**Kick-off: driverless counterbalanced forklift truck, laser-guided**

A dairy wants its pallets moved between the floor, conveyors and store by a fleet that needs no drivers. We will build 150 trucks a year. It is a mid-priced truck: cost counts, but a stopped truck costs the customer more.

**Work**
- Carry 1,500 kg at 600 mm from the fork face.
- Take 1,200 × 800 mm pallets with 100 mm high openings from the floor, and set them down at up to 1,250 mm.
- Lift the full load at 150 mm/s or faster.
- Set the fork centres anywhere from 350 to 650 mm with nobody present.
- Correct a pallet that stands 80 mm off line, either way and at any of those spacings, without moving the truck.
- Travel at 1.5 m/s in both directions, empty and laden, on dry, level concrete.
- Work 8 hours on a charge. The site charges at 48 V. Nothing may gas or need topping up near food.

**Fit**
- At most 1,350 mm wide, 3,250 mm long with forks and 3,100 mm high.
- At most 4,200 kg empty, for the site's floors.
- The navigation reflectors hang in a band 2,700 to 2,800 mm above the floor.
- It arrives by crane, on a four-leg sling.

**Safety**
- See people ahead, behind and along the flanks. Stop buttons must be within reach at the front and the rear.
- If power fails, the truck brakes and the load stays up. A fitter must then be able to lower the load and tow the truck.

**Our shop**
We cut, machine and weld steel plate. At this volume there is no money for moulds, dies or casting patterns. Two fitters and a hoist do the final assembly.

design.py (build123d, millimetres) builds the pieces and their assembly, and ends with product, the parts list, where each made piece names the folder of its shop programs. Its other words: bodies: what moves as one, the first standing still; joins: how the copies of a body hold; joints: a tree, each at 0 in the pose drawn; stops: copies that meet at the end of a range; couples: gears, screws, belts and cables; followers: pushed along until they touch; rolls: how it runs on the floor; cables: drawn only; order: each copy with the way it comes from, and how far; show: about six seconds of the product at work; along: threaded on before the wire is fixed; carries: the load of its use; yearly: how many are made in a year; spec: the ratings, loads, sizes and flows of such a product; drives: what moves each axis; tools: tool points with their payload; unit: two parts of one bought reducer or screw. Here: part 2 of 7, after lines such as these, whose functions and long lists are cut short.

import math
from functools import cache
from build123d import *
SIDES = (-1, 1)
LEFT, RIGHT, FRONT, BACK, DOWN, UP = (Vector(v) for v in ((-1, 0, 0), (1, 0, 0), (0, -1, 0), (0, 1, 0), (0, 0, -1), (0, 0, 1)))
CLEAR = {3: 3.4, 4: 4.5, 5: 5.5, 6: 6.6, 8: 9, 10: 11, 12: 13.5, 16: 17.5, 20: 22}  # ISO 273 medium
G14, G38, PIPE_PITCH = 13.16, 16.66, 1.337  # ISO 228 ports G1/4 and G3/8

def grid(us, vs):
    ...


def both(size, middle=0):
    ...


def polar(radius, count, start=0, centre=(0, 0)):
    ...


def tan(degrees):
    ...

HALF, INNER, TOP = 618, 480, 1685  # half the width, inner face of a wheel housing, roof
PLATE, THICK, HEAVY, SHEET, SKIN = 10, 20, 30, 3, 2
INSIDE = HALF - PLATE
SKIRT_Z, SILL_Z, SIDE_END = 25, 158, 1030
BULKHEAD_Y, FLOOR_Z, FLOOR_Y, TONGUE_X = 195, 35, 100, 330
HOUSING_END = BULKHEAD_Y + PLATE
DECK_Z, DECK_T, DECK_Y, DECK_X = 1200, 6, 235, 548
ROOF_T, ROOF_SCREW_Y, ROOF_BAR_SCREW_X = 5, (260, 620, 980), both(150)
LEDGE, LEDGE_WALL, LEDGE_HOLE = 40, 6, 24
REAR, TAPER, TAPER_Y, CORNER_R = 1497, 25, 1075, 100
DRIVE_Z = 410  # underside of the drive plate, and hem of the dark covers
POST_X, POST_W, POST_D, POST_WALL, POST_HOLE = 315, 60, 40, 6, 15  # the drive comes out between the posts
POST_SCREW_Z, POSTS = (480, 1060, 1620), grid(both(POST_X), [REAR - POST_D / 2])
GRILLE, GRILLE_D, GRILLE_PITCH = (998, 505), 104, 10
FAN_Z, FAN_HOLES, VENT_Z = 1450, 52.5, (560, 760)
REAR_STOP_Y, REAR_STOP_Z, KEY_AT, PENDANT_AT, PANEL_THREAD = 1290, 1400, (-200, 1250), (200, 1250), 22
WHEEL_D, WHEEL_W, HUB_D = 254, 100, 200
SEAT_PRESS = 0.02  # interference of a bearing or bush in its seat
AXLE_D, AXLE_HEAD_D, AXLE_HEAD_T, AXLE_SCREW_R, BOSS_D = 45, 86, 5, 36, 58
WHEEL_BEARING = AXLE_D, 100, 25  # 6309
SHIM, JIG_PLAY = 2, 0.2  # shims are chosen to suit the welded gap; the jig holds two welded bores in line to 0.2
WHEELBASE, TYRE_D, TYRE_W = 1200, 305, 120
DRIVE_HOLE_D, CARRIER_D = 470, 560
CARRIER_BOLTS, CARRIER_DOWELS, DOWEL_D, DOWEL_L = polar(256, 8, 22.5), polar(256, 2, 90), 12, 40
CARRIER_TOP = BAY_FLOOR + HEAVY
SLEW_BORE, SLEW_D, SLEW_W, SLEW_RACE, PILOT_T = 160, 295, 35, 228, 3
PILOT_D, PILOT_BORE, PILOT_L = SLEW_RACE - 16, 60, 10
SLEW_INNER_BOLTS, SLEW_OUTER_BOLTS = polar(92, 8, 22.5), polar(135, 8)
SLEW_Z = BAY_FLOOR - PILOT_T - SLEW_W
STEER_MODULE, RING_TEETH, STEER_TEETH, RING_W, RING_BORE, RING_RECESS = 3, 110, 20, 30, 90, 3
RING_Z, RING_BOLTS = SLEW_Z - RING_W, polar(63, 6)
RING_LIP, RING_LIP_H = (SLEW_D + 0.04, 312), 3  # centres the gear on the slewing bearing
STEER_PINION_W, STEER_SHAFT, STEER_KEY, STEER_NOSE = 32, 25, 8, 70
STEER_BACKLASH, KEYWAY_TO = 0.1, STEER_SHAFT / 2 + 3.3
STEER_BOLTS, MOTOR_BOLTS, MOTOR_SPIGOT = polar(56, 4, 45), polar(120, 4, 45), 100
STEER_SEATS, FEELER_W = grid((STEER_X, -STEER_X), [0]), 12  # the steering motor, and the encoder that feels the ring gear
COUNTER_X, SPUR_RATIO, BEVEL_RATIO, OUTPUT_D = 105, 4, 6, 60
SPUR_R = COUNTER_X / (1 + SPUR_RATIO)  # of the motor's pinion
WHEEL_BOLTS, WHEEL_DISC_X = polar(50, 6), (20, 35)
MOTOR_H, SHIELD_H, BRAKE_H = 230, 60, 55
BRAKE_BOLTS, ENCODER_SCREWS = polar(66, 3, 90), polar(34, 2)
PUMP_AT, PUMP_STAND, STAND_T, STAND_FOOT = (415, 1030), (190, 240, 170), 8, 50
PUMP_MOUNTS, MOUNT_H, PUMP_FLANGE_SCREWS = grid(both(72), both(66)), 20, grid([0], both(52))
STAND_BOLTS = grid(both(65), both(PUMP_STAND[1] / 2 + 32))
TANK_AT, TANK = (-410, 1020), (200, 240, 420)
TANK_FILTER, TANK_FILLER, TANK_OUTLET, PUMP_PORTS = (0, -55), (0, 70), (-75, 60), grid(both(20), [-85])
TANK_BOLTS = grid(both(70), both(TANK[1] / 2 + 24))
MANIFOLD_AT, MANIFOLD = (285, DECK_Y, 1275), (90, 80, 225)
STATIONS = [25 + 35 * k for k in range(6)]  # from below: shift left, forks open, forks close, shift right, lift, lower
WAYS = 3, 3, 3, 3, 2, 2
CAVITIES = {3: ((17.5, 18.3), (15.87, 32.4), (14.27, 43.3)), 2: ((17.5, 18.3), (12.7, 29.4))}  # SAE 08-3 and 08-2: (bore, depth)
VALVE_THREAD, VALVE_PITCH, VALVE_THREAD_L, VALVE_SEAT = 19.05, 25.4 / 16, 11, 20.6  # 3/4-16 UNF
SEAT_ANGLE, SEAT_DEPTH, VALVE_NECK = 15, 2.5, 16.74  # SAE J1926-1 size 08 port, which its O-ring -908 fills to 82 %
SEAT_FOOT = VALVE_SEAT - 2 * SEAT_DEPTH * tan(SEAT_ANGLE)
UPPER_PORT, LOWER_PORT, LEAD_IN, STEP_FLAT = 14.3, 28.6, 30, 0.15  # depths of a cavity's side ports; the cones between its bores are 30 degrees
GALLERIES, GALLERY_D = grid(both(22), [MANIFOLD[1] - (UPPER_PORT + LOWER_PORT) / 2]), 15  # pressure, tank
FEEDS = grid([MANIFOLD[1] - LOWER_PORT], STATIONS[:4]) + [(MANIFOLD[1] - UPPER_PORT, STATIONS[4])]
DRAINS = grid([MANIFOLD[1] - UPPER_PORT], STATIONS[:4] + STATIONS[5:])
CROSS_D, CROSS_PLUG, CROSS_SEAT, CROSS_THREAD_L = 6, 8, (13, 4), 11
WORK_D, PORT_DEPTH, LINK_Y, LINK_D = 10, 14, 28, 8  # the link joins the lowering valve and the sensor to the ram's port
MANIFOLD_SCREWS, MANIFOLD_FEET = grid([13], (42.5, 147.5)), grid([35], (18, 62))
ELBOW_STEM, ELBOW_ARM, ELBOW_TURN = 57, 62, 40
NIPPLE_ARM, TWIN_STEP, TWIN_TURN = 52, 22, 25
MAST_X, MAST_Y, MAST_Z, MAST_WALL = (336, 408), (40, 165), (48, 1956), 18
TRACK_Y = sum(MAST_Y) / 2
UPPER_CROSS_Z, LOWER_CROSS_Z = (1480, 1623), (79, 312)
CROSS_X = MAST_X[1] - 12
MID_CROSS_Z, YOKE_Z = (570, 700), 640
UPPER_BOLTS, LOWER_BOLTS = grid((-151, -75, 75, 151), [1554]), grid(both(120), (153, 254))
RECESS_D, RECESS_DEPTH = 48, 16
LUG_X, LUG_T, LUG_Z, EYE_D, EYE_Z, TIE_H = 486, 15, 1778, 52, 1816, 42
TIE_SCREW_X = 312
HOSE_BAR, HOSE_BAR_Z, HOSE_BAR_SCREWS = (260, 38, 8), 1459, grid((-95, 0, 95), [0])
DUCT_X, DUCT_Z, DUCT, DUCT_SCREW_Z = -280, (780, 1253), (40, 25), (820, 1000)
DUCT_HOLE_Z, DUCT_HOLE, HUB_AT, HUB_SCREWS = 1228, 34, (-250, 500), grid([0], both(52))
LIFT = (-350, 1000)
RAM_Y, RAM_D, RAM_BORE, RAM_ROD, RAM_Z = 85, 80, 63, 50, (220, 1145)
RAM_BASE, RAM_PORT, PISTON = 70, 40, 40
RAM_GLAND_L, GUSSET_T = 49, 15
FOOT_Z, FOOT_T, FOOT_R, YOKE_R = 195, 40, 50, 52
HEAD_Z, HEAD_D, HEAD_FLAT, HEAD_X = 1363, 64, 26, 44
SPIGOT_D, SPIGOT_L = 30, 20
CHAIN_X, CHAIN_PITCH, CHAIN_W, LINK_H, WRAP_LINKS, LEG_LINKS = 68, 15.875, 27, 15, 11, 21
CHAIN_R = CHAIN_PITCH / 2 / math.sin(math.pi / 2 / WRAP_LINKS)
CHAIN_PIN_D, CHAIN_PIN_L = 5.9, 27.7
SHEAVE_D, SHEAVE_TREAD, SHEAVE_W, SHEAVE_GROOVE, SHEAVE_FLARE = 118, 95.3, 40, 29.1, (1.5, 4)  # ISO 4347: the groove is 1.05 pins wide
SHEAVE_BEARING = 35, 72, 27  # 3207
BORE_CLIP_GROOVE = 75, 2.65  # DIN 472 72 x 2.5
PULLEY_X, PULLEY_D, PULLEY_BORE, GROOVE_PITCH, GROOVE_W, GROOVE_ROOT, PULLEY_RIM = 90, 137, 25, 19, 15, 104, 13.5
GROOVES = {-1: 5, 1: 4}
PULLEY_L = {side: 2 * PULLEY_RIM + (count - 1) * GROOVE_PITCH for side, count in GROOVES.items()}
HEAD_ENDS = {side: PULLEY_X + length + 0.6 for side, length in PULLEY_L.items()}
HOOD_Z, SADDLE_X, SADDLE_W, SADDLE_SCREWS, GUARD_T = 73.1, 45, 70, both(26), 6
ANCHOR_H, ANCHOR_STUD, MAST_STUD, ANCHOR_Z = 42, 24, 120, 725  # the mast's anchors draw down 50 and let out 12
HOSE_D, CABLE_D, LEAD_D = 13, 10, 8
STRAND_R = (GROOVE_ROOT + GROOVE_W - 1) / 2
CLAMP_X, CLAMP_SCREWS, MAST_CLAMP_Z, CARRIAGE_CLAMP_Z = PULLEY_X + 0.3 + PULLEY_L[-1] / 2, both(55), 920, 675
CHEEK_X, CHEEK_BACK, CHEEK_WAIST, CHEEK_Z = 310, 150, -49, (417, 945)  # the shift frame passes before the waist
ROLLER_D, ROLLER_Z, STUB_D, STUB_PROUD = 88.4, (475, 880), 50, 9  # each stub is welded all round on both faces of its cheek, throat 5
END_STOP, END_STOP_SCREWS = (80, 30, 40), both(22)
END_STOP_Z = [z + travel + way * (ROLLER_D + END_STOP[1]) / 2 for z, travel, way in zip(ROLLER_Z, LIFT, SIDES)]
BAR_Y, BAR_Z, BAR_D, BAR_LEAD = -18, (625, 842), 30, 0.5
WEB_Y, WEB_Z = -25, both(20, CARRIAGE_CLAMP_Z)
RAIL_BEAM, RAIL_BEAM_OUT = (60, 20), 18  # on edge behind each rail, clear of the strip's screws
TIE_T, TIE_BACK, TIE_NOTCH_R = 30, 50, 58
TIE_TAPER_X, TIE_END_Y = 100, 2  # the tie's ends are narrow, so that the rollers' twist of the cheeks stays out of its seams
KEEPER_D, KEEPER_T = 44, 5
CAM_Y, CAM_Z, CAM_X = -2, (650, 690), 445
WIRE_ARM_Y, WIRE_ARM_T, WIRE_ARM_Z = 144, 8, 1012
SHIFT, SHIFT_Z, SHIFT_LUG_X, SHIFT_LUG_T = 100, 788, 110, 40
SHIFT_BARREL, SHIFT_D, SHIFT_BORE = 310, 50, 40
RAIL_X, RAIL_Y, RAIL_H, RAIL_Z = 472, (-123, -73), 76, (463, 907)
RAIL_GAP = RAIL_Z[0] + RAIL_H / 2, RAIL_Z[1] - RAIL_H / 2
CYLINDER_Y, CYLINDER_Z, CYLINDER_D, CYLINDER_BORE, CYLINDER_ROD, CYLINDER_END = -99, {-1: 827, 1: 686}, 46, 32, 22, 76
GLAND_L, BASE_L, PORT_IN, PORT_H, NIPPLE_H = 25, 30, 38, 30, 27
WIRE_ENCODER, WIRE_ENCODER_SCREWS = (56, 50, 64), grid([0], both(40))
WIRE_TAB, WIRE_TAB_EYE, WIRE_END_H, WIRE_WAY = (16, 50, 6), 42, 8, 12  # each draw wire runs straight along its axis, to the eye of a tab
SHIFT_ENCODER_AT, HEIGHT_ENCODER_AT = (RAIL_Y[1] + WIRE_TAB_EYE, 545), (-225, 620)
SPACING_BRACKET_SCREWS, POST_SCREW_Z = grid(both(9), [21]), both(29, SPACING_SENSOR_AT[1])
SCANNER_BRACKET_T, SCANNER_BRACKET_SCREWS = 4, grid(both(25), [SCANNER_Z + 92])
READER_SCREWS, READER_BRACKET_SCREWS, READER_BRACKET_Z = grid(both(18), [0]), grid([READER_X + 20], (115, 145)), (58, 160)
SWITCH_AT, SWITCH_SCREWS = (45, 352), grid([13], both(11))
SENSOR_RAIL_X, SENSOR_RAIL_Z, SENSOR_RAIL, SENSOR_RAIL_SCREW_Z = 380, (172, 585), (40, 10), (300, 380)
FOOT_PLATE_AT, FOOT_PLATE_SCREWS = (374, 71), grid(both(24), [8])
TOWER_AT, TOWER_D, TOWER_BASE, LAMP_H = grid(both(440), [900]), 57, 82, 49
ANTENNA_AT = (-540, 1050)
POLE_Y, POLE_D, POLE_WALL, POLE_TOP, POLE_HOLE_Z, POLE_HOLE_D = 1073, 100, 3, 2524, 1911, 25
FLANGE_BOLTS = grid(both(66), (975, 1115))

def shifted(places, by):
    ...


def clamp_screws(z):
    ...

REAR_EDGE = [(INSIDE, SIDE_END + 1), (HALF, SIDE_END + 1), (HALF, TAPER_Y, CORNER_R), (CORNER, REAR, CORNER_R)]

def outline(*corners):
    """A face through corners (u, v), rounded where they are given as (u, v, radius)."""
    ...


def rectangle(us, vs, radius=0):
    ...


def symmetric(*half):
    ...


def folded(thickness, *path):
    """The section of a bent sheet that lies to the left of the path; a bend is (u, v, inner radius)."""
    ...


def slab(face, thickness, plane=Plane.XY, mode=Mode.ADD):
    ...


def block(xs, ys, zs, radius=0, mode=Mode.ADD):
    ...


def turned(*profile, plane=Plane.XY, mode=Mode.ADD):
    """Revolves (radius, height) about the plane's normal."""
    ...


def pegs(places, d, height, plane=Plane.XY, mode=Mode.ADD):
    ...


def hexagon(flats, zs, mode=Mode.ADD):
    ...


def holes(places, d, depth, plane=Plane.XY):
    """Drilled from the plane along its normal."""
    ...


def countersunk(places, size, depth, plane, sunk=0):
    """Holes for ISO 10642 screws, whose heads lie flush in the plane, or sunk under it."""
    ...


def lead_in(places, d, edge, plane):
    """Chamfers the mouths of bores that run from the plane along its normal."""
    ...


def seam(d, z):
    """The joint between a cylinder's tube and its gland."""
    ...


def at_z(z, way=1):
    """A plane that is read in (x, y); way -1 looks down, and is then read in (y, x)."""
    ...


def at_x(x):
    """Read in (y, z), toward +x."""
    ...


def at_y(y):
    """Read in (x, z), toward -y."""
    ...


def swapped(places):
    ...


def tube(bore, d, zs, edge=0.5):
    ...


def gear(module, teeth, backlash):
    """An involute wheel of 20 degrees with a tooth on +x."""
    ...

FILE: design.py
def make_rear_door():
    with BuildPart() as door:
        slab(rectangle(both(POST_X - 1), (DRIVE_Z, TOP), 3), SKIN)
        holes(grid(both(POST_X - POST_HOLE), POST_SCREW_Z), CLEAR[6], SKIN)
        holes(grid(both(FAN_HOLES), both(FAN_HOLES, FAN_Z)), CLEAR[4], SKIN)
        holes([KEY_AT, PENDANT_AT], PANEL_THREAD + 0.5, SKIN)
        for x, z in grid(both(85), range(*VENT_Z, 20)):  # inlet
            slab(rectangle(both(70, x), both(3.5, z), 3.5), SKIN, mode=Mode.SUBTRACT)
        for rise in range(-45, 46, GRILLE_PITCH):  # outlet, narrower than a finger
            slab(rectangle(both(round(math.sqrt(56**2 - rise**2))), both(3, FAN_Z + rise), 3), SKIN, mode=Mode.SUBTRACT)
    return door.part


def make_roof():
    with BuildPart() as roof:
        slab(symmetric((INSIDE - 1, HOUSING_END + 1), (INSIDE - 1, SIDE_END + 1), *REAR_EDGE[1:]), ROOF_T)
        holes(grid(both(INSIDE - LEDGE_HOLE), ROOF_SCREW_Y) + grid(ROOF_BAR_SCREW_X, [REAR - 10 - LEDGE_HOLE]), CLEAR[6], ROOF_T)
        holes(FLANGE_BOLTS, CLEAR[10], ROOF_T)
        holes([(0, POLE_Y)], 60, ROOF_T)
        holes(POSTS, CLEAR[20], ROOF_T)
        holes([*TOWER_AT, ANTENNA_AT], 20.5, ROOF_T)
    return roof.part


# Front wheels


def make_front_axle():
    length = HALF - INNER - 4
    with BuildPart() as axle:
        r, head = AXLE_D / 2 - 0.01, AXLE_HEAD_D / 2
        turned((0, -length), (r - 1, -length), (r, 1 - length), (r, 0), (head, 0), (head, AXLE_HEAD_T - 0.5), (head - 0.5, AXLE_HEAD_T), (0, AXLE_HEAD_T))
        countersunk(polar(AXLE_SCREW_R, 2, 90), 5, AXLE_HEAD_T, at_z(AXLE_HEAD_T, -1))
        holes([(0, 0)], 8, 20, at_z(AXLE_HEAD_T, -1))  # for the puller
    return axle.part


def make_wheel_hub():
    half, seat, outer = WHEEL_W / 2, (WHEEL_BEARING[1] - SEAT_PRESS) / 2, HUB_D / 2
    end = [(seat - 6, half - WHEEL_BEARING[2]), (seat, half - WHEEL_BEARING[2]), (seat, half - 1), (seat + 1, half), (outer - 1, half), (outer, half - 1)]
    with BuildPart() as hub:
        turned(*end, *((r, -z) for r, z in reversed(end)))
    return hub.part


def make_front_tyre():
    bore = HUB_D / 2 + 0.02  # the bonding coat
    with BuildPart() as tyre:
        turned((bore, -WHEEL_W / 2), (WHEEL_D / 2, -WHEEL_W / 2, 8), (WHEEL_D / 2, WHEEL_W / 2, 8), (bore, WHEEL_W / 2))
    return tyre.part


def bearing_ring(sizes, outer):
    bore, d, width = sizes
    split = bore + 0.3 * (d - bore)
    with BuildPart() as ring:
        tube(*((split + 0.1, d) if outer else (bore, split)), (0, width))
    return ring.part


def make_wheel_bearing_inner():
    return bearing_ring(WHEEL_BEARING, False)


def make_wheel_bearing_outer():
    return bearing_ring(WHEEL_BEARING, True)


def make_bearing_spacer():
    with BuildPart() as spacer:
        tube(AXLE_D + 0.4, BOSS_D, both(WHEEL_W / 2 - WHEEL_BEARING[2]))
    return spacer.part


def make_wheel_shim():
    with BuildPart() as shim:
        pegs([(0, 0)], AXLE_D + 10, SHIM)
        holes([(0, 0)], AXLE_D + 0.1, SHIM)
    return shim.part


# Drive and steering


def make_drive_carrier():
    with BuildPart() as carrier:
        pegs([(0, 0)], CARRIER_D, HEAVY)
        holes([(0, 0)], MOTOR_SPIGOT, HEAVY)
        holes(STEER_SEATS, STEER_NOSE, HEAVY)
        holes(CARRIER_DOWELS, DOWEL_D + JIG_PLAY, HEAVY)
        holes(CARRIER_BOLTS, CLEAR[16], HEAVY)
        holes(SLEW_INNER_BOLTS, CLEAR[10], HEAVY)
        holes(SLEW_INNER_BOLTS, 18, 11, at_z(HEAVY - 11))
        holes(MOTOR_BOLTS, 10, HEAVY)
        holes([place for seat in STEER_SEATS for place in shifted(STEER_BOLTS, seat)], 8, HEAVY)
    return carrier.part


def make_carrier_dowel():
    r = DOWEL_D / 2
    with BuildPart() as pin:
        turned((0, 0), (r - 1.2, 0), (r, 1.2), (r, DOWEL_L - 1.2), (r - 1.2, DOWEL_L), (0, DOWEL_L))
    return pin.part


def make_slewing_pilot():
    """Centres the slewing bearing on the motor's bore, and keeps the outer ring off the carrier."""
    low, high, top = SLEW_BORE / 2 - 0.02, MOTOR_SPIGOT / 2 - 0.02, PILOT_T + PILOT_L
    with BuildPart() as pilot:
        turned((PILOT_BORE / 2, -PILOT_L), (low - 1, -PILOT_L), (low, 1 - PILOT_L), (low, 0), (PILOT_D / 2, 0), (PILOT_D / 2, PILOT_T), (high, PILOT_T), (high, top - 1), (high - 1, top), (PILOT_BORE / 2, top))
        holes(SLEW_INNER_BOLTS, CLEAR[10], PILOT_T)
    return pilot.part


def slewing_race(play):
    r, mid = SLEW_RACE / 2 + play, SLEW_W / 2
    return (r, 0), (r, mid - 5), (r + 5, mid), (r, mid + 5), (r, SLEW_W)


def make_slewing_inner_ring():
    with BuildPart() as ring:
        turned((SLEW_BORE / 2, 0), *slewing_race(0), (SLEW_BORE / 2, SLEW_W))
        holes(SLEW_INNER_BOLTS, 10, SLEW_W)
    return ring.part


def make_slewing_outer_ring():
    with BuildPart() as ring:
        turned((SLEW_D / 2, 0), *slewing_race(0.1), (SLEW_D / 2, SLEW_W))
        holes(SLEW_OUTER_BOLTS, CLEAR[10], SLEW_W)
        holes(SLEW_OUTER_BOLTS, 17.5, 11, at_z(SLEW_W - 11))
    return ring.part


def make_ring_gear():
    with BuildPart() as ring:
        slab(gear(STEER_MODULE, RING_TEETH, STEER_BACKLASH), RING_W)
        pegs([(0, 0)], RING_LIP[1], RING_LIP_H, at_z(RING_W))
        holes([(0, 0)], RING_LIP[0], RING_LIP_H, at_z(RING_W))
        lead_in([(0, 0)], RING_LIP[0], 1, at_z(RING_W + RING_LIP_H, -1))
        holes([(0, 0)], RING_BORE, RING_W)
        lead_in([(0, 0)], RING_BORE, 1, Plane.XY)
        holes([(0, 0)], SLEW_RACE + 14, RING_RECESS, at_z(RING_W - RING_RECESS))
        holes(SLEW_OUTER_BOLTS, 10, RING_W)
        holes(RING_BOLTS, CLEAR[12], RING_W)
    return ring.part


def make_steering_pinion():
    with BuildPart() as pinion:
        slab(gear(STEER_MODULE, STEER_TEETH, STEER_BACKLASH), STEER_PINION_W)
        holes([(0, 0)], STEER_SHAFT, STEER_PINION_W)
        lead_in([(0, 0)], STEER_SHAFT, 1, at_z(STEER_PINION_W, -1))
        block((0, KEYWAY_TO), both(STEER_KEY / 2), (0, STEER_PINION_W), mode=Mode.SUBTRACT)  # DIN 6885 keyway
    return pinion.part


STEER_DROP = CARRIER_TOP - RING_Z + 1  # from the gearhead's flange to the pinion's underside


def make_steering_gearhead():
    with BuildPart() as case:
        block(both(50), both(50), (0, 14), 10)
        turned((0, -58), (STEER_NOSE / 2 - 1, -58), (STEER_NOSE / 2 - 0.02, -57), (STEER_NOSE / 2 - 0.02, 0), (45, 0), (45, 110), (0, 110))
        holes([(0, 0)], 35.1, 100, at_z(-58))
        holes(STEER_BOLTS, CLEAR[8], 14)
    return case.part


def make_steering_motor():
    with BuildPart() as motor:
        turned((0, 110), (48, 110), (48, 280, 4), (36, 280), (36, 315, 4), (0, 315))  # with the encoder on top
        block(both(20), (-62, -40), (190, 235), 3)  # plugs
    return motor.part


def make_steering_output():
    seat = STEER_PINION_W - STEER_DROP
    with BuildPart() as shaft:
        turned((0, 0.5 - STEER_DROP), (STEER_SHAFT / 2 - 1, 0.5 - STEER_DROP), (STEER_SHAFT / 2 - 0.01, 1.5 - STEER_DROP), (STEER_SHAFT / 2 - 0.01, seat), (17.5, seat), (17.5, 41.9), (0, 41.9))
        block((8, STEER_SHAFT / 2 + 3), both(STEER_KEY / 2 - 0.01), (3 - STEER_DROP, seat - 2))  # its key
        holes([(0, 0)], 8, 22, at_z(0.5 - STEER_DROP))
    return shaft.part


FEELER_Z = SLEW_Z - 2 - FEELER_W - CARRIER_TOP


def make_steering_encoder():
    nose, low = STEER_NOSE / 2 - 0.02, FEELER_Z + FEELER_W + 6
    with BuildPart() as case:
        block(both(50), both(50), (0, 6), 10)
        turned((6.05, low), (20, low), (20, -10), (nose - 1, -10), (nose, -9), (nose, 0), (29, 0), (29, 66, 3), (0, 66), (0, 0), (6.05, 0))
        holes(STEER_BOLTS, CLEAR[8], 6)
    return case.part


def make_encoder_pinion():
    with BuildPart() as pinion:
        slab(gear(STEER_MODULE, STEER_TEETH, STEER_BACKLASH), FEELER_W, at_z(FEELER_Z))
        pegs([(0, 0)], 12, -FEELER_Z - 0.1, at_z(FEELER_Z))
    return pinion.part


TYRE_Z, SPUR_Z, CROWN_X = TYRE_D / 2, (325, 347), (COUNTER_X + 16.5, COUNTER_X + 32)
WHEEL_AXIS = Plane((0, 0, TYRE_Z), x_dir=BACK, z_dir=RIGHT)


def make_gearbox_housing():
    side, under, outer, wheel, bore = TYRE_W / 2 + 6, TYRE_D + 7, COUNTER_X + 50, SPUR_RATIO * SPUR_R, OUTPUT_D / 2 + 0.05
    with BuildPart() as housing:
        block((-82, COUNTER_X + wheel + 12), both(wheel + 12), (under, RING_Z), 80)
        pegs([(0, 0)], RING_BORE - 0.04, 20, at_z(RING_Z))
        block((side, outer), both(68), (TYRE_Z, under), 15)
        turned((0, side), (118, side, 6), (118, outer, 14), (0, outer), plane=WHEEL_AXIS)
        holes([(0, 0)], 2 * SPUR_R + 2, RING_Z + 20, at_z(SPUR_Z[0] - 0.1))
        holes([(COUNTER_X, 0)], 2 * wheel + 4, SPUR_Z[1] - SPUR_Z[0] + 0.2, at_z(SPUR_Z[0] - 0.1))
        holes([(COUNTER_X, 0)], 32.1, SPUR_Z[0] - TYRE_Z - 60, at_z(TYRE_Z + 60))
        turned((0, side), (bore, side), (bore, COUNTER_X), (106, COUNTER_X), (106, CROWN_X[1] + 0.1), (0, CROWN_X[1] + 0.1), plane=WHEEL_AXIS, mode=Mode.SUBTRACT)
        holes(RING_BOLTS, 12, 22, at_z(RING_Z - 22))
    return housing.part


def make_gearbox_input():
    with BuildPart() as pinion:
        turned((0, SPUR_Z[0]), (SPUR_R - 0.5, SPUR_Z[0]), (SPUR_R - 0.5, SPUR_Z[1] + 1), (SPUR_R + 0.95, SPUR_Z[1] + 1), (SPUR_R + 0.95, SLEW_Z), (0, SLEW_Z))
        hexagon(20, (SLEW_Z - 30, SLEW_Z), Mode.SUBTRACT)
    return pinion.part


def make_gearbox_countershaft():
    with BuildPart() as shaft:
        turned((0, TYRE_Z + 66), (12, TYRE_Z + 66), (16, TYRE_Z + 102), (16, SPUR_Z[0]), (SPUR_RATIO * SPUR_R, SPUR_Z[0]), (SPUR_RATIO * SPUR_R, SPUR_Z[1]), (0, SPUR_Z[1]))
    return shaft.part


def make_gearbox_output():
    disc = WHEEL_DISC_X
    with BuildPart() as shaft:
        turned((0, disc[0]), (30, disc[0]), (30, disc[1]), (66, disc[1]), (66, disc[1] + 20), (OUTPUT_D / 2, disc[1] + 20), (OUTPUT_D / 2, CROWN_X[0]), (102, CROWN_X[0]), (102, CROWN_X[1]), (0, CROWN_X[1]))
        holes(WHEEL_BOLTS, 12, 20, at_z(disc[1]))
    return shaft.part


def make_drive_wheel():
    half, disc = TYRE_W / 2, WHEEL_DISC_X
    with BuildPart() as wheel:
        turned((30.05, disc[0]), (100, disc[0], 10), (104, -half), (118, -half), (118, half), (104, half), (100, disc[1], 5), (30.05, disc[1]))
        holes(WHEEL_BOLTS, CLEAR[12], disc[1] - disc[0], at_z(disc[0]))
    return wheel.part


def make_drive_tyre():
    with BuildPart() as tyre:
        turned((118, -TYRE_W / 2), (TYRE_Z, -TYRE_W / 2, 10), (TYRE_Z, TYRE_W / 2, 10), (118, TYRE_W / 2))
    return tyre.part


def make_traction_stator():
    with BuildPart() as stator:
        spigot = MOTOR_SPIGOT / 2 - 0.02
        turned((15.05, -6), (spigot, -6), (spigot, 0), (133, 0), (133, 15), (100, 15), (100, MOTOR_H), (56, MOTOR_H), (56, 25), (15.05, 25))
        holes(MOTOR_BOLTS, CLEAR[10], 15)
        block(both(45), (-128, -95), (140, 210), 5)  # terminal box
    return stator.part


def end_shield(d, bore, zs):
    """A motor's aluminium end, slotted for the cooling air."""
    turned((bore / 2, zs[1] - 20), (d / 2 - 10, zs[1] - 20), (d / 2 - 10, zs[0]), (d / 2, zs[0]), (d / 2, zs[1], 5), (bore / 2, zs[1]))
    for turn in range(0, 180, 20):
        slab(rectangle(both(8), (zs[0] + 8, zs[1] - 24)), d + 2, Plane.XZ.rotated((0, 0, turn)).offset(-d / 2 - 1), Mode.SUBTRACT)


def make_traction_end_shield():
    with BuildPart() as shield:
        end_shield(200, 30.1, (MOTOR_H, MOTOR_H + SHIELD_H))
        holes(BRAKE_BOLTS, 8, 20, at_z(MOTOR_H + SHIELD_H - 20))
    return shield.part


def make_traction_rotor():
    top, coupling = MOTOR_H + SHIELD_H, SLEW_Z - CARRIER_TOP
    with BuildPart() as rotor:
        turned((0, coupling), (15, coupling), (15, 25.1), (25, 25.1), (25, 40), (55.5, 40), (55.5, MOTOR_H - 10), (25, MOTOR_H - 10), (25, top - 20.1), (15, top - 20.1), (15, top), (0, top))
        hexagon(19.96, (coupling - 28, coupling))
        hexagon(19.96, (top, top + 20))
        pegs([(0, 0)], 12, BRAKE_H - 10, at_z(top + 20))
    return rotor.part


def make_brake_magnet():
    with BuildPart() as magnet:
        turned((58.5, 0), (74, 0), (74, BRAKE_H, 2), (14, BRAKE_H), (14, 14.2), (58.5, 14.2))
        block((70, 150), both(8), (20, 28), 4)  # the hand release, for towing
        holes(BRAKE_BOLTS, CLEAR[8], BRAKE_H)
        holes(ENCODER_SCREWS, 4, 12, at_z(BRAKE_H - 12))
    return magnet.part


def make_brake_disc():
    with BuildPart() as disc:
        pegs([(0, 0)], 114, 13.8, at_z(0.2))
        hexagon(20, (0, 15), Mode.SUBTRACT)
    return disc.part


def make_traction_encoder():
    with BuildPart() as encoder:
        turned((6.5, 0), (41, 0), (41, 4), (26, 4), (26, 30, 3), (0, 30), (0, 12), (6.5, 12))
        holes(ENCODER_SCREWS, CLEAR[4], 4)
    return encoder.part


# Hydraulics


def make_pump_stand():
    width, length, height = PUMP_STAND
    half, toe = length / 2 - STAND_T, length / 2 + STAND_FOOT
    with BuildPart() as stand:
        slab(folded(STAND_T, (-toe, 0), (-half, 0, 12), (-half, height - STAND_T, 12), (half, height - STAND_T, 12), (half, 0, 12), (toe, 0)), width, at_x(-width / 2))
        holes([(0, 0)], 126, STAND_T, at_z(height - STAND_T))
        holes(PUMP_MOUNTS, 8, STAND_T, at_z(height - STAND_T))
        holes(STAND_BOLTS, CLEAR[10], STAND_T)
    return stand.part


def make_pump_mount():
    with BuildPart() as mount:
        turned((0, -8), (4, -8), (4, 0), (15, 0), (15, MOUNT_H), (4, MOUNT_H), (4, MOUNT_H - 11), (0, MOUNT_H - 11))
    return mount.part


def make_pump_motor():
    with BuildPart() as motor:
        block(both(90), both(90), (0, 12), 14)
        pegs([(0, 0)], 170, 250)
        end_shield(170, 0, (250, 305))
        block((-105, -80), both(40), (170, 235), 4)  # terminal box
        holes(PUMP_MOUNTS, CLEAR[8], 12)
        holes([(0, 0)], 36.5, 30)
        holes(PUMP_FLANGE_SCREWS, 8, 18)
    return motor.part


def make_gear_pump():
    with BuildPart() as pump:
        block(both(42), both(42), (-115, 0), 14)
        block(both(14), both(61), (-12, 0), 13)
        turned((0, 0), (18.2, 0), (18.2, 5), (9, 5), (9, 28), (0, 28))  # spigot and drive tang
        holes(PUMP_FLANGE_SCREWS, CLEAR[8], 12, at_z(-12))
        pegs(PUMP_PORTS, 26, 22, at_x(-52))  # suction and pressure ports
        holes(PUMP_PORTS, 14, 42, at_x(-52))
    return pump.part


def make_oil_tank():
    x, y, height = TANK[0] / 2, TANK[1] / 2, TANK[2]
    with BuildPart() as tank:
        block(both(x), both(y), (0, height), 25)
        block(both(x - 10), both(y + 38), (0, 10), 10)
        pegs([TANK_OUTLET], 26, 25, at_x(x - 5))  # suction stub
        block(both(x - 5), both(y - 5), (10, height - 5), 20, Mode.SUBTRACT)
        holes([TANK_OUTLET], 18, 35, at_x(x - 15))
        holes([TANK_FILTER, TANK_FILLER], 50, 5, at_z(height - 5))
        holes(TANK_BOLTS, CLEAR[10], 10)
    return tank.part


def make_return_filter():
    with BuildPart() as head:
        turned((0, -160), (25, -160), (25, 0), (48, 0), (48, 45, 6), (0, 55))
        pegs([(0, 22)], 26, 30, at_x(40))
    return head.part


def make_filler_cap():
    with BuildPart() as cap:
        turned((0, -10), (25, -10), (25, 0), (32, 0), (32, 28, 6), (0, 28))
    return cap.part


def cavity(ways):
    """Stepped, so that each seal passes the side ports above its own bore untouched: (radius, depth)."""
    steps, r = CAVITIES[ways], VALVE_THREAD / 2
    corners = [(0, 0), (VALVE_SEAT / 2, 0), (SEAT_FOOT / 2, SEAT_DEPTH), (r, SEAT_DEPTH + SEAT_FOOT / 2 - r), (r, VALVE_THREAD_L), (steps[0][0] / 2, VALVE_THREAD_L)]
    for (wide, depth), (narrow, _) in zip(steps, steps[1:]):
        mouth = wide / 2 - STEP_FLAT
        corners += [(wide / 2, depth), (mouth, depth), (narrow / 2, depth + (mouth - narrow / 2) / tan(LEAD_IN))]
    return *corners, (steps[-1][0] / 2, steps[-1][1]), (0, steps[-1][1])


def make_manifold():
    width, depth, height = MANIFOLD
    hosed = grid([0], STATIONS[:5])
    with BuildPart() as manifold:
        block(both(width / 2), (0, depth), (0, height))
        for z, ways in zip(STATIONS, WAYS):
            turned(*cavity(ways), plane=Plane((0, depth, z), z_dir=FRONT), mode=Mode.SUBTRACT)
        holes(hosed, WORK_D, depth, at_y(depth))
        holes(hosed, G38, PORT_DEPTH, at_y(PORT_DEPTH))
        holes([(0, STATIONS[5])], WORK_D, depth - LINK_Y + WORK_D / 2, at_y(depth))
        holes([(0, LINK_Y)], LINK_D, height - STATIONS[4], at_z(STATIONS[4]))
        holes([(0, LINK_Y)], G14, PORT_DEPTH, at_z(height - PORT_DEPTH))
        holes(GALLERIES, GALLERY_D, height)
        holes(GALLERIES, G38, PORT_DEPTH)
        holes(GALLERIES, G38, PORT_DEPTH, at_z(height - PORT_DEPTH))
        for side, places in zip(SIDES, (FEEDS, DRAINS)):
            for d, deep in (CROSS_SEAT, (CROSS_PLUG, CROSS_SEAT[1] + CROSS_THREAD_L), (CROSS_D, width / 2)):
                holes(places, d, deep, at_x(-width / 2 if side < 0 else width / 2 - deep))
        holes(MANIFOLD_SCREWS, 8, 19, at_x(width / 2 - 19))
    return manifold.part


def make_manifold_bracket():
    rise = MANIFOLD_AT[2] - DECK_Z - DECK_T
    with BuildPart() as bracket:
        slab(folded(DECK_T, (0, rise + MANIFOLD[2] - 30), (0, 0, 6), (55, 0)), MANIFOLD[1], at_y(MANIFOLD[1]))
        holes(shifted(MANIFOLD_SCREWS, (0, rise)), CLEAR[8], DECK_T, at_x(0))
        holes(MANIFOLD_FEET, CLEAR[6], DECK_T)
    return bracket.part


def cartridge(lands, ports):
    """Each land (bore, from, to) carries an O-ring."""
    waist, r, nose = 5.5, VALVE_THREAD / 2, lands[-1][2]
    stem = [corner for d, near, far in lands for corner in ((waist, -near), (d / 2, -near), (d / 2, -far), (waist, -far))]
    ring = (VALVE_SEAT / 2, 0, 0.6), (SEAT_FOOT / 2, -SEAT_DEPTH, 0.9), (VALVE_NECK / 2, -SEAT_DEPTH)  # the neck's O-ring, as it lies squeezed in its seat
    thread = (VALVE_NECK / 2, -SEAT_DEPTH - 0.2), (r, -SEAT_DEPTH - 1), (r, -8.5)
    turned((0, 66), (7, 66), (7, 58), (16.5, 58, 2), (16.5, 12), (8, 12), (8, 0), *ring, *thread, (waist, -8.5), *stem[:-1], (0, -nose))
    hexagon(22, (0, 9))
    holes([(0, 0)], 7, nose - UPPER_PORT + CROSS_D / 2 + 1, at_z(-nose))
    holes(grid([0], [-depth for depth in ports]), CROSS_D, 2 * waist, at_x(-waist))


def make_cartridge_valve():
    _, (middle, _), (last, _) = CAVITIES[3]
    with BuildPart() as valve:
        cartridge(((middle, 20, 25), (last, 35, 42)), (UPPER_PORT, LOWER_PORT))
    return valve.part


def poppet_valve(knob):
    with BuildPart() as valve:
        cartridge([(CAVITIES[2][1][0], 23, 28.5)], [UPPER_PORT])
        if knob:
            pegs([(0, 0)], 18, 14, at_z(66))
    return valve.part


def make_lift_valve():
    return poppet_valve(False)


def make_lowering_valve():
    return poppet_valve(True)


def make_cross_plug():
    with BuildPart() as plug:
        turned((0, -8), (CROSS_PLUG / 2, -8), (CROSS_PLUG / 2, 0), (6, 0), (6, 3.8), (0, 3.8))
        hexagon(4, (0, 4), Mode.SUBTRACT)
    return plug.part


def make_pressure_sensor():
    with BuildPart() as sensor:
        turned((0, -10), (G14 / 2, -10), (G14 / 2, 0), (9.5, 0), (9.5, 50, 2), (6, 50), (6, 62), (0, 62))
        hexagon(19, (0, 9))
    return sensor.part


def make_gallery_plug():
    with BuildPart() as plug:
        turned((0, -10), (G38 / 2, -10), (G38 / 2, 0), (11, 0), (11, 4), (0, 4))
        hexagon(8, (-3, 4), Mode.SUBTRACT)
    return plug.part


def elbow(thread, arm, *stems):
    """A swivel elbow with a crimped ferrule at each height; the hoses leave along +x."""
    with BuildPart() as fitting:
        turned((0, -10), (thread / 2, -10), (thread / 2, 0), (6.5, 0), (6.5, stems[-1]), (0, stems[-1]))
        hexagon(19, (0, 9))
        for stem in stems:
            block(both(8), both(8), both(8, stem), 2)
            turned((0, 0), (6, 0), (6, 12), (9.5, 12), (9.5, 22), (6, 22), (6, arm - 26), (9, arm - 26), (9, arm), (0, arm), plane=Plane((0, 0, stem), x_dir=BACK, z_dir=RIGHT))
        holes([(0, 0)], 8, stems[-1] + 14.5, at_z(-10))
        holes(grid([0], stems), 7, arm, at_x(0))
    return fitting.part


def make_hose_elbow():
    return elbow(G38, ELBOW_ARM, ELBOW_STEM)


def make_ram_elbow():
    return elbow(G38, ELBOW_ARM, NIPPLE_H)


def make_cylinder_elbow():
    return elbow(G14, NIPPLE_ARM, NIPPLE_H)


def make_twin_elbow():
    return elbow(G14, NIPPLE_ARM, NIPPLE_H, NIPPLE_H + TWIN_STEP)


# Mast


def upright(side):
    """A rolled channel, drawn with its back on the x axis and its mouth toward +y."""
    depth, width = MAST_Y[1] - MAST_Y[0], MAST_X[1] - MAST_X[0]
    screws = shifted(FOOT_PLATE_SCREWS, FOOT_PLATE_AT) + grid([SENSOR_RAIL_X], SENSOR_RAIL_SCREW_Z) * (side > 0)
    with BuildPart() as channel:
        block(both(depth / 2), (0, width), MAST_Z)
        block(both(depth / 2 - MAST_WALL), (MAST_WALL, width), MAST_Z, mode=Mode.SUBTRACT)
        holes(grid(END_STOP_SCREWS, END_STOP_Z), 12, MAST_WALL, at_y(MAST_WALL))
        holes([(MAST_X[1] - x, z) for x, z in screws], 6, 13, at_x(-depth / 2 if side > 0 else depth / 2 - 13))
        if side < 0:
            holes([(TRACK_Y - y, z) for y, z in shifted(SWITCH_SCREWS, SWITCH_AT)], 5, 13, at_y(13))
    return channel.part


def make_left_upright():
    return upright(-1)


def make_right_upright():
    return upright(1)


def make_end_stop():
    length, height, reach = END_STOP
    with BuildPart() as stop:
        block(both(length / 2), both(height / 2), (0, reach))
        holes(grid(END_STOP_SCREWS, [0]), CLEAR[12], reach)
    return stop.part


def cross_plate(zs, bolts, screws=()):
    with BuildPart() as plate:
        slab(rectangle(both(CROSS_X), zs), HEAVY)
        holes(bolts, CLEAR[20], HEAVY)
        holes(bolts, RECESS_D, RECESS_DEPTH, at_z(HEAVY - RECESS_DEPTH))
        if screws:
            holes(screws, 6, HEAVY)
    return plate.part


def make_upper_cross_plate():
    return cross_plate(UPPER_CROSS_Z, UPPER_BOLTS)


def make_lower_cross_plate():
    return cross_plate(LOWER_CROSS_Z, LOWER_BOLTS, SCANNER_BRACKET_SCREWS + READER_BRACKET_SCREWS)


def make_middle_cross_plate():
    with BuildPart() as plate:
        slab(rectangle(both(CROSS_X), MID_CROSS_Z), THICK)
        holes(shifted(WIRE_ENCODER_SCREWS, HEIGHT_ENCODER_AT), 5, THICK)
    return plate.part

def make_ram_foot():
    with BuildPart() as foot:
        slab(symmetric((FOOT_R, -FOOT_R, FOOT_R), (FOOT_R, MAST_Y[1] - RAM_Y)), FOOT_T)
        holes([(0, 0)], RAM_D + 0.5, FOOT_T, at_z(RAM_Z[0] - FOOT_Z))
        countersunk([(0, 0)], 12, FOOT_T, Plane.XY)
    return foot.part


def make_ram_gusset():
    back, top = MAST_Y[1], LOWER_CROSS_Z[1] - 8
    with BuildPart() as gusset:
        slab(outline((RAM_Y, FOOT_Z), (back, FOOT_Z), (back, top), (back - 12, top), (RAM_Y, FOOT_Z + FOOT_T)), GUSSET_T)
    return gusset.part


def make_ram_yoke():
    """Steadies the barrel and anchors both chains"""
    ear = CHAIN_X + 24
    with BuildPart() as yoke:
        slab(symmetric((YOKE_R, -YOKE_R, YOKE_R), (YOKE_R, 26, 10), (ear, 26, 10), (ear, MAST_Y[1] - RAM_Y)), THICK)
        holes([(0, 0)], RAM_D + 0.6, THICK)
        holes(grid(both(CHAIN_X), [CHAIN_R]), CLEAR[16], THICK)
    return yoke.part


def make_lifting_lug():
    with BuildPart() as lug:
        slab(outline((MAST_X[1], LUG_Z), (LUG_X, LUG_Z, 36), (LUG_X, MAST_Z[1] - 1, 8), (MAST_X[1], MAST_Z[1] - 1)), LUG_T)
        holes([((MAST_X[1] + LUG_X) / 2, EYE_Z)], EYE_D, LUG_T)
    return lug.part


def make_top_tie():
    x, front, back = LUG_X - PLATE, MAST_Y[0] + LUG_T, MAST_Y[1]
    with BuildPart() as tie:
        slab(folded(PLATE, (-x, front), (-x, back, 25), (x, back, 25), (x, front)), TIE_H)
        holes([(TIE_SCREW_X, TIE_H / 2)], 10, PLATE, at_y(back + PLATE))
    return tie.part


def make_hose_bar():
    with BuildPart() as bar:
        block(both(HOSE_BAR[0] / 2), both(HOSE_BAR[1] / 2), (0, HOSE_BAR[2]), 4)
        holes(HOSE_BAR_SCREWS, CLEAR[6], HOSE_BAR[2])
    return bar.part


def make_cable_duct():
    width, depth = DUCT
    with BuildPart() as duct:
        block(both(width / 2), DUCT_Z, (0, depth))
        block(both(width / 2 - 2), (DUCT_Z[0], DUCT_Z[1] - 2), (2, depth - 2), mode=Mode.SUBTRACT)
        holes([(0, DUCT_HOLE_Z)], DUCT_HOLE, 2)
        holes(grid([0], DUCT_SCREW_Z), CLEAR[6], 2)
        holes(grid([0], DUCT_SCREW_Z), 12, 2, at_z(depth - 2))  # for the driver
    return duct.part


def line_clamp(bores):
    """Its ribbed halves grip the hoses or cables of one pulley, each in a bore of its own size; its foot lies on z = 0"""
    rise = BULKHEAD_Y - RAM_Y - STRAND_R
    with BuildPart() as clamp:
        block(both(62), both(12), (0, 8), 4)
        block(both(48), both(12), (0, rise + 11), 2)
        for k, d in enumerate(bores):
            holes([(GROOVE_PITCH * (k - 2), rise)], d, 24, at_y(12))
        holes(grid(CLAMP_SCREWS, [0]), CLEAR[6], 8)
    return clamp.part


def make_line_clamp():
    return line_clamp([HOSE_D] * 4 + [LEAD_D])


def make_cable_clamp():
    return line_clamp([CABLE_D] * 4)


def make_sensor_hub():
    with BuildPart() as hub:
        block(both(28), both(60), (0, 20), 6)
        pegs(grid(both(14), (-28, 0, 28)), 14, 30)
        holes(HUB_SCREWS, CLEAR[4], 20)
    return hub.part


# Ram and head

RAM_STROKE = (LIFT[1] - LIFT[0]) / 2
RAM_SIDE = Plane((0, 0, RAM_PORT), x_dir=BACK, z_dir=RIGHT)


def make_ram_barrel():
    length, room = RAM_Z[1] - RAM_Z[0], RAM_BASE + RAM_STROKE + PISTON
    with BuildPart() as barrel:
        r, bore, gland = RAM_D / 2, RAM_BORE / 2, RAM_ROD / 2 + 0.05
        turned((0, 0), (r - 1, 0), (r, 1), (r, length - 2), (r - 2, length), (gland, length), (gland, room), (bore, room), (bore, RAM_BASE), (6, RAM_BASE), (6, RAM_PORT - 7), (0, RAM_PORT - 7))
        holes([(0, 0)], 12, 22)
        holes([(0, 0)], 10, r, RAM_SIDE)
        holes([(0, 0)], G38, 14, RAM_SIDE.offset(r - 14))
        seam(RAM_D, length - RAM_GLAND_L)
        holes([(0, length - 16)], 6, 5, at_y(5 - r))  # for the hook spanner
    return barrel.part


def make_ram_rod():
    low, shoulder = RAM_Z[0] + RAM_BASE - LIFT[0] / 2 - HEAD_Z, -HEAD_FLAT
    with BuildPart() as rod:
        r, piston, spigot = RAM_ROD / 2, RAM_BORE / 2 - 0.05, SPIGOT_D / 2 - 0.03
        turned((0, low), (piston, low), (piston, low + PISTON), (r, low + PISTON), (r, shoulder), (spigot, shoulder), (spigot, shoulder + SPIGOT_L - 1), (0, shoulder + SPIGOT_L - 1))
        holes([(0, 0)], 12, 30, at_z(shoulder + SPIGOT_L - 1, -1))
    return rod.part


BEARING_X = both(SHEAVE_BEARING[2] / 2, CHAIN_X)
CIRCLIP_GROOVE = 33, 1.6  # DIN 471 35 x 1.5


def head_profile(side):
    """Half of the head shaft, from its middle outward: (radius, distance)."""
    seat, journal, end, groove = SHEAVE_BEARING[0] / 2, PULLEY_BORE / 2 - 0.1, HEAD_ENDS[side], CIRCLIP_GROOVE[0] / 2
    clip = BEARING_X[1], BEARING_X[1] + CIRCLIP_GROOVE[1]
    collar = (HEAD_D / 2, HEAD_X - 1), (HEAD_D / 2 - 1, HEAD_X), (22, HEAD_X), (22, BEARING_X[0]), (seat, BEARING_X[0])
    return *collar, (seat, clip[0]), (groove, clip[0]), (groove, clip[1]), (seat, clip[1]), (seat, PULLEY_X - 1), (seat - 1, PULLEY_X), (journal, PULLEY_X), (journal, end - 1), (journal - 1, end), (0, end)


def make_head_shaft():
    """Drawn along z; its flats face +y (the saddle) and -y (the rod)."""
    with BuildPart() as shaft:
        turned(*((r, -z) for r, z in reversed(head_profile(-1))), *head_profile(1))
        for flat in ((HEAD_FLAT, HEAD_D), (-HEAD_D, -HEAD_FLAT)):
            block(both(HEAD_D), flat, both(HEAD_X), mode=Mode.SUBTRACT)
        holes([(0, 0)], SPIGOT_D, SPIGOT_L, at_y(SPIGOT_L - HEAD_FLAT))
        holes([(0, 0)], CLEAR[12], 2 * HEAD_FLAT, at_y(HEAD_FLAT))
        holes(grid([0], SADDLE_SCREWS), 8, 18, at_y(HEAD_FLAT))
        holes([(0, 0)], 10, 22, at_z(-HEAD_ENDS[-1]))
        holes([(0, 0)], 10, 22, at_z(HEAD_ENDS[1], -1))
    return shaft.part


def make_chain_sheave():
    half, rim, tread, seat, groove = SHEAVE_W / 2, SHEAVE_D / 2, SHEAVE_TREAD / 2, (SHEAVE_BEARING[1] - SEAT_PRESS) / 2, SHEAVE_GROOVE / 2
    shoulder, (wide, deep) = -SHEAVE_BEARING[2] / 2, SHEAVE_FLARE
    with BuildPart() as sheave:
        outside = (rim - 1, -half), (rim, 1 - half), (rim, -groove - wide), (rim - deep, -groove), (tread, -groove), (tread, groove), (rim - deep, groove), (rim, groove + wide), (rim, half - 1), (rim - 1, half)
        clip, (near, far) = BORE_CLIP_GROOVE[0] / 2, (-shoulder, BORE_CLIP_GROOVE[1] - shoulder)
        turned((seat - 4, -half), *outside, (seat + 1, half), (seat, half - 1), (seat, far), (clip, far), (clip, near), (seat, near), (seat, shoulder), (seat - 4, shoulder))
    return sheave.part


def make_sheave_bearing_inner():
    return bearing_ring(SHEAVE_BEARING, False)


def make_sheave_bearing_outer():
    return bearing_ring(SHEAVE_BEARING, True)


def make_sheave_circlip():
    with BuildPart() as clip:
        pegs([(0, 0.8)], CIRCLIP_GROOVE[0] + 6.4, 1.5)
        block(both(7), (-22, -15), (0, 1.5), 1.5)
        holes([(0, 0)], CIRCLIP_GROOVE[0], 1.5)
        block(both(2), (-30, 0), (0, 1.5), mode=Mode.SUBTRACT)
        holes(grid(both(4.5), [-19.3]), 2.5, 1.5)
    return clip.part


def make_bore_circlip():
    with BuildPart() as clip:
        pegs([(0, 0)], BORE_CLIP_GROOVE[0], 2.5)
        holes([(0, -1.5)], BORE_CLIP_GROOVE[0] - 10, 2.5)
        block(both(12), (-35, -28), (0, 2.5), 2)
        block(both(4), (-40, 0), (0, 2.5), mode=Mode.SUBTRACT)
        holes(grid(both(8), [-31.5]), 3, 2.5)
    return clip.part


def groove_places(side):
    return [PULLEY_RIM + k * GROOVE_PITCH for k in range(GROOVES[side])]


def pulley(side):
    rim, root, half = PULLEY_D / 2, GROOVE_ROOT / 2, GROOVE_W / 2
    with BuildPart() as wheel:
        tube(PULLEY_BORE, PULLEY_D, (0, PULLEY_L[side]), 1)
        for z in groove_places(side):
            turned((rim, z - half), (root, z - half, half), (root, z + half, half), (rim, z + half), mode=Mode.SUBTRACT)
    return wheel.part


def make_hose_pulley():
    return pulley(-1)


def make_cable_pulley():
    return pulley(1)


def make_hood_saddle():
    height = HOOD_Z - HEAD_FLAT
    with BuildPart() as saddle:
        slab(folded(SHEET, (-SADDLE_X, height), (-SADDLE_X, 0, 3), (SADDLE_X, 0, 3), (SADDLE_X, height)), SADDLE_W, at_y(SADDLE_W / 2))
        holes([(0, 0)], CLEAR[12], SHEET)
        holes(grid(SADDLE_SCREWS, [0]), CLEAR[8], SHEET)
    return saddle.part


def hood(side):
    """Keeps chain and hoses in their grooves."""
    with BuildPart() as guard:
        slab(folded(SHEET, (-60, HOOD_Z - SHEET - 20), (-40, HOOD_Z - SHEET, 3), (40, HOOD_Z - SHEET)), HEAD_ENDS[side] - SADDLE_X - 4)
    return guard.part


def make_left_hood():
    return hood(-1)


def make_right_hood():
    return hood(1)


def make_chain_guard():
    """Keeps a slack chain from jumping its sheave"""
    with BuildPart() as guard:
        block(both(CHAIN_W / 2), both(20), (0, GUARD_T), 3)
    return guard.part


def make_lift_chain():
    leg = [CHAIN_PITCH * (0.5 - k) for k in range(LEG_LINKS, 0, -1)]
    pins = [Vector(p) for p in (*grid([CHAIN_R], leg), *polar(CHAIN_R, 2 * WRAP_LINKS, 90 / WRAP_LINKS)[:WRAP_LINKS], *grid([-CHAIN_R], leg[::-1]))]
    links = list(zip(pins, pins[1:]))
    with BuildPart() as chain:
        for lane in range(5):
            with BuildSketch(Plane.XY.offset(CHAIN_W * (lane / 5 - 0.5))):
                with Locations([Pos((a + b) / 2) * Rot(0, 0, math.degrees(math.atan2((b - a).Y, (b - a).X))) for a, b in links[lane % 2 :: 2]]):
                    SlotCenterToCenter(CHAIN_PITCH, LINK_H - 0.4 * (lane % 2))
            extrude(amount=CHAIN_W / 5)
        pegs([(pin.X, pin.Y) for pin in pins], CHAIN_PIN_D, CHAIN_PIN_L, at_z(-CHAIN_PIN_L / 2))
    return chain.part


def chain_anchor(stud):
    with BuildPart() as anchor:
        block(both(CHAIN_W / 2), both(8), (0, ANCHOR_H), 2)
        pegs([(0, 0)], 16, stud, at_z(-stud))
        for x in both(CHAIN_W / 5):
            block(both(CHAIN_W / 10, x), both(8), (ANCHOR_H - 18, ANCHOR_H), mode=Mode.SUBTRACT)
        pegs([(0, ANCHOR_H - 8)], 5, CHAIN_W, at_x(-CHAIN_W / 2))
    return anchor.part


def make_mast_chain_anchor():
    return chain_anchor(MAST_STUD)


def make_carriage_chain_anchor():
    return chain_anchor(ANCHOR_STUD)


# Carriage


def make_carriage_cheek():
    front, (low, high) = RAIL_Y[1], CHEEK_Z
    waist = (front, RAIL_GAP[1]), (CHEEK_WAIST, RAIL_GAP[1], 4), (CHEEK_WAIST, RAIL_GAP[0], 4), (front, RAIL_GAP[0])
    with BuildPart() as cheek:
        slab(outline((front, low), (CHEEK_BACK, low, 30), (CHEEK_BACK, high, 30), (front, high), *waist), THICK)
        holes(grid([BAR_Y], BAR_Z), BAR_D + JIG_PLAY, THICK)
        holes(grid([TRACK_Y], ROLLER_Z), STUB_D, THICK)
        holes([(BAR_Y, SHIFT_Z)], CLEAR[20], THICK)
        holes([SHIFT_ENCODER_AT], WIRE_WAY, THICK)
        holes(shifted(WIRE_ENCODER_SCREWS, SHIFT_ENCODER_AT), 5, THICK)
        lead_in(swapped(grid([BAR_Y], BAR_Z)), BAR_D + JIG_PLAY, 1, at_z(THICK, -1))
    return cheek.part


def make_rail_beam():
    depth, height = RAIL_BEAM
    with BuildPart() as beam:
        block(both(CHEEK_X), (0, depth), both(height / 2))
    return beam.part


def make_carriage_web():
    with BuildPart() as web:
        slab(rectangle(both(CHEEK_X), WEB_Z), THICK)
        holes(clamp_screws(CARRIAGE_CLAMP_Z), 6, THICK)
    return web.part


def make_carriage_tie():
    with BuildPart() as tie:
        slab(symmetric((CHEEK_X, RAIL_Y[1]), (CHEEK_X, TIE_END_Y), (TIE_TAPER_X, TIE_BACK)), TIE_T)
        holes([(0, RAM_Y)], 2 * TIE_NOTCH_R, TIE_T)
        holes(grid(both(CHAIN_X), [RAM_Y - CHAIN_R]), 16, TIE_T)
    return tie.part


def make_switch_cam():
    with BuildPart() as cam:
        slab(outline((CHEEK_X + THICK, CAM_Z[0]), (CAM_X, CAM_Z[0], 8), (CAM_X, CAM_Z[1], 8), (CHEEK_X + THICK, CAM_Z[1])), PLATE)
    return cam.part


def make_wire_arm():
    """Takes the height encoder's wire, so that it reads the forks and not the ram."""
    root, eye, low, top = -CHEEK_X, HEIGHT_ENCODER_AT[0], ROLLER_Z[1] - 40, WIRE_ARM_Z + 20
    with BuildPart() as arm:
        slab(outline((root, low), (root + 28, low + 28, 10), (root + 28, WIRE_ARM_Z, 8), (eye + 12, WIRE_ARM_Z, 4), (eye + 12, top, 4), (root, top, 20)), WIRE_ARM_T)
        holes([(eye, WIRE_ARM_Z + 10)], 8, WIRE_ARM_T)
    return arm.part


ROLLER_X, ROLLER_SEAT, ROLLER_SHOULDER, ROLLER_POCKET = (15, 53), 56, 66, (40, 28)  # from the cheek


def make_roller_stub():
    """The bearing's weld-on pivot of S355; its ring and cover come off for the weld."""
    spigot, seat, shoulder, end = STUB_D / 2 - 0.02, ROLLER_SEAT / 2, ROLLER_SHOULDER / 2, -THICK - STUB_PROUD
    near, far = ROLLER_X[0] - 0.1, ROLLER_X[1] + 0.1
    with BuildPart() as stub:
        turned((0, end), (spigot - 1, end), (spigot, end + 1), (spigot, 0), (shoulder, 0), (shoulder, near), (seat, near), (seat, far - 1), (seat - 1, far), (0, far))
        holes([(0, 0)], ROLLER_POCKET[0], far, at_z(ROLLER_POCKET[1]))
    return stub.part


def make_roller_cover():
    web, far = MAST_X[1] - MAST_WALL - CHEEK_X - THICK, ROLLER_X[1] + 0.1
    hub, rim, floor = ROLLER_POCKET[0] / 2 - 0.02, ROLLER_SHOULDER / 2, ROLLER_POCKET[1] + 0.5
    with BuildPart() as cover:
        turned((0, floor), (hub - 1, floor), (hub, floor + 1), (hub, far), (rim, far), (rim, web - 4), (0, web - 4))
        pegs([(0, web - 15.2)], 30, 20, at_x(-10))  # the side roller
    return cover.part


def make_roller_ring():
    with BuildPart() as ring:
        tube(ROLLER_SEAT + 0.1, ROLLER_D, ROLLER_X, 2)
    return ring.part


BAR_HALF = CHEEK_X + THICK - 0.2


def make_guide_bar():
    with BuildPart() as bar:
        r = BAR_D / 2
        turned((0, -BAR_HALF), (r - BAR_LEAD, -BAR_HALF), (r, BAR_LEAD - BAR_HALF), (r, BAR_HALF - BAR_LEAD), (r - BAR_LEAD, BAR_HALF), (0, BAR_HALF))
        holes([(0, 0)], 12, 28, at_z(-BAR_HALF))
        holes([(0, 0)], 12, 28, at_z(BAR_HALF, -1))
    return bar.part


def make_keeper():
    with BuildPart() as keeper:
        pegs([(0, 0)], KEEPER_D, KEEPER_T)
        holes([(0, 0)], CLEAR[12], KEEPER_T)
    return keeper.part


def cylinder_barrel(length, d=CYLINDER_D, inside=CYLINDER_BORE):
    """Its base bears at z = 0, with an M20 stud behind; the ports face +x."""
    r, bore, gland = d / 2, inside / 2, CYLINDER_ROD / 2 + 0.05
    ports = grid([0], (PORT_IN, length - PORT_IN))
    with BuildPart() as barrel:
        turned((0, -47), (9, -47), (10, -46), (10, 0), (r, 0), (r, length - 2), (r - 2, length), (0, length))
        pegs(ports, 22, PORT_H, at_x(0))
        turned((0, BASE_L), (bore, BASE_L), (bore, length - GLAND_L), (gland, length - GLAND_L), (gland, length), (0, length), mode=Mode.SUBTRACT)
        seam(d, length - GLAND_L)
        holes(ports, 8, PORT_H, at_x(0))
        holes(ports, G14, 11, at_x(PORT_H - 11))
    return barrel.part


def cylinder_rod(length, reach, stroke, bore=CYLINDER_BORE):
    """In its barrel's frame, with its end at reach; stroke: how far it can go in and out from there."""
    tail, nose = BASE_L - stroke[0], length - GLAND_L - stroke[1]
    step = min(16, (nose - tail - 12) / 2)
    r, piston = CYLINDER_ROD / 2, bore / 2 - 0.05
    with BuildPart() as rod:
        turned((0, tail), (r, tail), (r, tail + step), (piston, tail + step), (piston, nose - step), (r + 2, nose - step), (r + 2, nose), (r, nose), (r, reach), (0, reach))
        holes([(0, 0)], 12, 26, at_z(reach, -1))
    return rod.part


def make_shift_barrel():
    return cylinder_barrel(SHIFT_BARREL, SHIFT_D, SHIFT_BORE)
